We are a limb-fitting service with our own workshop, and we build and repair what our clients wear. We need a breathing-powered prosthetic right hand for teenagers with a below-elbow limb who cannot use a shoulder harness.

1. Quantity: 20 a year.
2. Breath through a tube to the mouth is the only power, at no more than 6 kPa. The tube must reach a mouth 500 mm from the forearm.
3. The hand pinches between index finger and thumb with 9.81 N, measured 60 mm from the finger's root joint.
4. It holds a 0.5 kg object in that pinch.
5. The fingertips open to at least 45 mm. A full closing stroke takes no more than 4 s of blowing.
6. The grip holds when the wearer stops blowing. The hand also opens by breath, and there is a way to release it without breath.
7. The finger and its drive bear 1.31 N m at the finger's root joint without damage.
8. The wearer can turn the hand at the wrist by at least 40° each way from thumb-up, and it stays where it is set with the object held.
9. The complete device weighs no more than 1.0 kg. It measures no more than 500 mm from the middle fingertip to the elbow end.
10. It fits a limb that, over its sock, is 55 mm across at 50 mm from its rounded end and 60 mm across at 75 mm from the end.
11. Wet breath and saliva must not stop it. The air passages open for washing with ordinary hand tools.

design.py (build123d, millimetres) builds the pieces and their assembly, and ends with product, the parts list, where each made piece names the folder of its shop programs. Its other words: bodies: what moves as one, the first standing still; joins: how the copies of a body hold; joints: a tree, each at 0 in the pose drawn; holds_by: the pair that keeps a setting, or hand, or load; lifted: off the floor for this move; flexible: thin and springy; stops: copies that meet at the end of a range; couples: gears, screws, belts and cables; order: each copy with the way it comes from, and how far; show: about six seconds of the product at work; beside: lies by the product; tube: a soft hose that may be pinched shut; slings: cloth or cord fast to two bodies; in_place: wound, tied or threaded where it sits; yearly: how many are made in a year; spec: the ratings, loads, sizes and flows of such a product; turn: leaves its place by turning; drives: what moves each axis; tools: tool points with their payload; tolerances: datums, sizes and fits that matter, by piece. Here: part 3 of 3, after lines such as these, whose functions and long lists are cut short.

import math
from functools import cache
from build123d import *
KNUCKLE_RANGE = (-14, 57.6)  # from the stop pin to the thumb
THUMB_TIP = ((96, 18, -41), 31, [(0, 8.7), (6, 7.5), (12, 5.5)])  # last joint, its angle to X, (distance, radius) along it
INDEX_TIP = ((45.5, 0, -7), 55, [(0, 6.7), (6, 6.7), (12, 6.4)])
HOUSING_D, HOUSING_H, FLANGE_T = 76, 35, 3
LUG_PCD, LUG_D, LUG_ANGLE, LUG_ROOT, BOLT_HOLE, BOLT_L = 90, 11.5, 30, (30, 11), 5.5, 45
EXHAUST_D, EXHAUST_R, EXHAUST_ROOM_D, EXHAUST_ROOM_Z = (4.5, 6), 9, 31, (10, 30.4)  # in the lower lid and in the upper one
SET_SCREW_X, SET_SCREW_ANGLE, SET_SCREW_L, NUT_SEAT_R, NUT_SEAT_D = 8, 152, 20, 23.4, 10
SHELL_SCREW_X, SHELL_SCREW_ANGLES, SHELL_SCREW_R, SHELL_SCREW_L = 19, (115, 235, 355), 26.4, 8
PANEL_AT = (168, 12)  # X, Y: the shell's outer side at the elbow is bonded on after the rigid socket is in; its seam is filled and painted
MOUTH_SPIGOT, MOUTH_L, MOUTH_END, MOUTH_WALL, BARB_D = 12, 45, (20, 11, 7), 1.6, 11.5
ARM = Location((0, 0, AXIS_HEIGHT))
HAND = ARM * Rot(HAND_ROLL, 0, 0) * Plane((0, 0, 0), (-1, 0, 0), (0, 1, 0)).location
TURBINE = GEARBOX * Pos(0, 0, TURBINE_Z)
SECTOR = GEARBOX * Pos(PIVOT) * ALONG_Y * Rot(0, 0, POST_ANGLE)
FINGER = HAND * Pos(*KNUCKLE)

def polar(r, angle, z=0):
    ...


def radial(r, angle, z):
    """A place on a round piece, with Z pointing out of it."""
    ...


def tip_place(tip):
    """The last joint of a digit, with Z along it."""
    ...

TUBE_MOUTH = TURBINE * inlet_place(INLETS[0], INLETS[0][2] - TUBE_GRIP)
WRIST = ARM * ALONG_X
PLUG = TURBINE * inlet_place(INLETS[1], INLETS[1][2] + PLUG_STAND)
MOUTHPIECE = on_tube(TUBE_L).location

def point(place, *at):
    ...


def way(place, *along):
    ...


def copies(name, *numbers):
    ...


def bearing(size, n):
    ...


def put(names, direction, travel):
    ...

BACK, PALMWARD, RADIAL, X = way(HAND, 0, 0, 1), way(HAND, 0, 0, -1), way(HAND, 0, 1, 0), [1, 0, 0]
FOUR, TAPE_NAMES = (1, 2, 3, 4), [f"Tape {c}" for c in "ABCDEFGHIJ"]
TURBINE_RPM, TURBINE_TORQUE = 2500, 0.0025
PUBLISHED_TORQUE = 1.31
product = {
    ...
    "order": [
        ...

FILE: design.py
        {"group": "upper lid", "steps": [{"put": ["Upper lid-1"]}, put(bearing("Small", 7), PALMWARD, 10)]},
        {"group": "hand", "steps": [
            {"put": ["Hand body-1"]}, put(copies("Cuff insert", *FOUR), X, 14), put(copies("Pocket insert", 1, 2), BACK, 28), put("Wrist stud-1", X, 6), put(copies("Stud screw", *FOUR), X, 36),
            put("@gearbox", BACK, 50), put("Short hand screw-1", RADIAL, 18), put("Long hand screw-1", RADIAL, 26), put(copies("Floor screw", 1, 2), BACK, 28),
            put("Index finger-1", way(SECTOR, 1, 0, 0), 22), put("Index pad-1", way(FINGER * tip_place(INDEX_TIP), 0, 0, 1), 22), put("Thumb pad-1", way(HAND * tip_place(THUMB_TIP), 0, 0, 1), 20),
            put("Coupling-1", BACK, 7), put(copies("Standoff", *FOUR), BACK, 8), put("Lower lid-1", BACK, 12), put(copies("Turbine washer", *FOUR), BACK, 11), put(copies("Turbine screw", *FOUR), BACK, 36),
            put("Bearing spring-1", BACK, 14), put("Casing-1", BACK, 17), put("@rotor", BACK, 42), put("@upper lid", BACK, 11),
            put(copies("Housing washer", *FOUR), BACK, 4), put(copies("Housing bolt", *FOUR), BACK, 48), put(copies("Housing washer", 5, 6, 7, 8), PALMWARD, 9.5), put(copies("Housing nut", *FOUR), PALMWARD, 8.5),
            put("Plug-1", way(PLUG, 0, 0, 1), 12),
        ]},
        {"put": ["Forearm shell-1"]},
        put("Inner socket-1", [1, 0.65, 0.1], 130) | {"turn": {"at": point(ARM, PANEL_AT[0], 42, 0), "axis": [0, -0.25, 1], "angle": 30}},
        put("Elbow panel-1", [0.3, 1, -0.1], 60),
        put("Wrist ring-1", [-1, 0, 0], 28),
        *[put(f"Shell screw-{n}", way(WRIST * radial(0, a, 0), 0, 0, 1), 10) for n, a in enumerate(SHELL_SCREW_ANGLES, 1)],
        put("@hand", [-1, 0, 0], 26),
        *[put(name, way(WRIST * radial(0, SET_SCREW_ANGLE, 0), 0, 0, 1), 18) for name in ("Wrist screw-1", "Thin nut-1")],
        put("Breathing tube-1", way(TUBE_MOUTH, 0, 0, 1), 13),
        put("Mouthpiece-1", way(MOUTHPIECE, 0, 0, 1), 14),
        *[{"put": [f"{name}-1"], "in_place": "wound"} for name in ("Plain wire", "First strand", "Second strand", *TAPE_NAMES, "Forearm strap", "Arm strap", "Socket lining")],
    ],
    "beside": ["Arm strap-1"],
    "show": [
        {"move": {"knuckle": KNUCKLE_RANGE[0]}, "seconds": 0.7, "steady": True},
        {"move": {"knuckle": KNUCKLE_RANGE[1]}, "seconds": 3.4, "steady": True},
        {"move": {"knuckle": 0}, "seconds": 2.7, "steady": True},
    ],
    "spec": {
        "grams": 566 + 250,
        "flows": [{"of": "air", "bar": 0.06, "bore": 7, "in": point(MOUTHPIECE, 0, 0, MOUTH_L - 2), "out": point(TURBINE, *polar(EXHAUST_R, LUG_ANGLE, HOUSING_H - 1))}],
        "loads": [{"joint": "knuckle", "newton_metres": PUBLISHED_TORQUE}],
        "work": [{"drive": "rotor", "by": "fluid", "out": "knuckle", "travel": KNUCKLE_RANGE[1] - KNUCKLE_RANGE[0], "newtons": 9.81 * 60, "rated": 1000 * TURBINE_TORQUE}],  # N mm: 9.81 N of grip on the 60 mm finger
    },
}
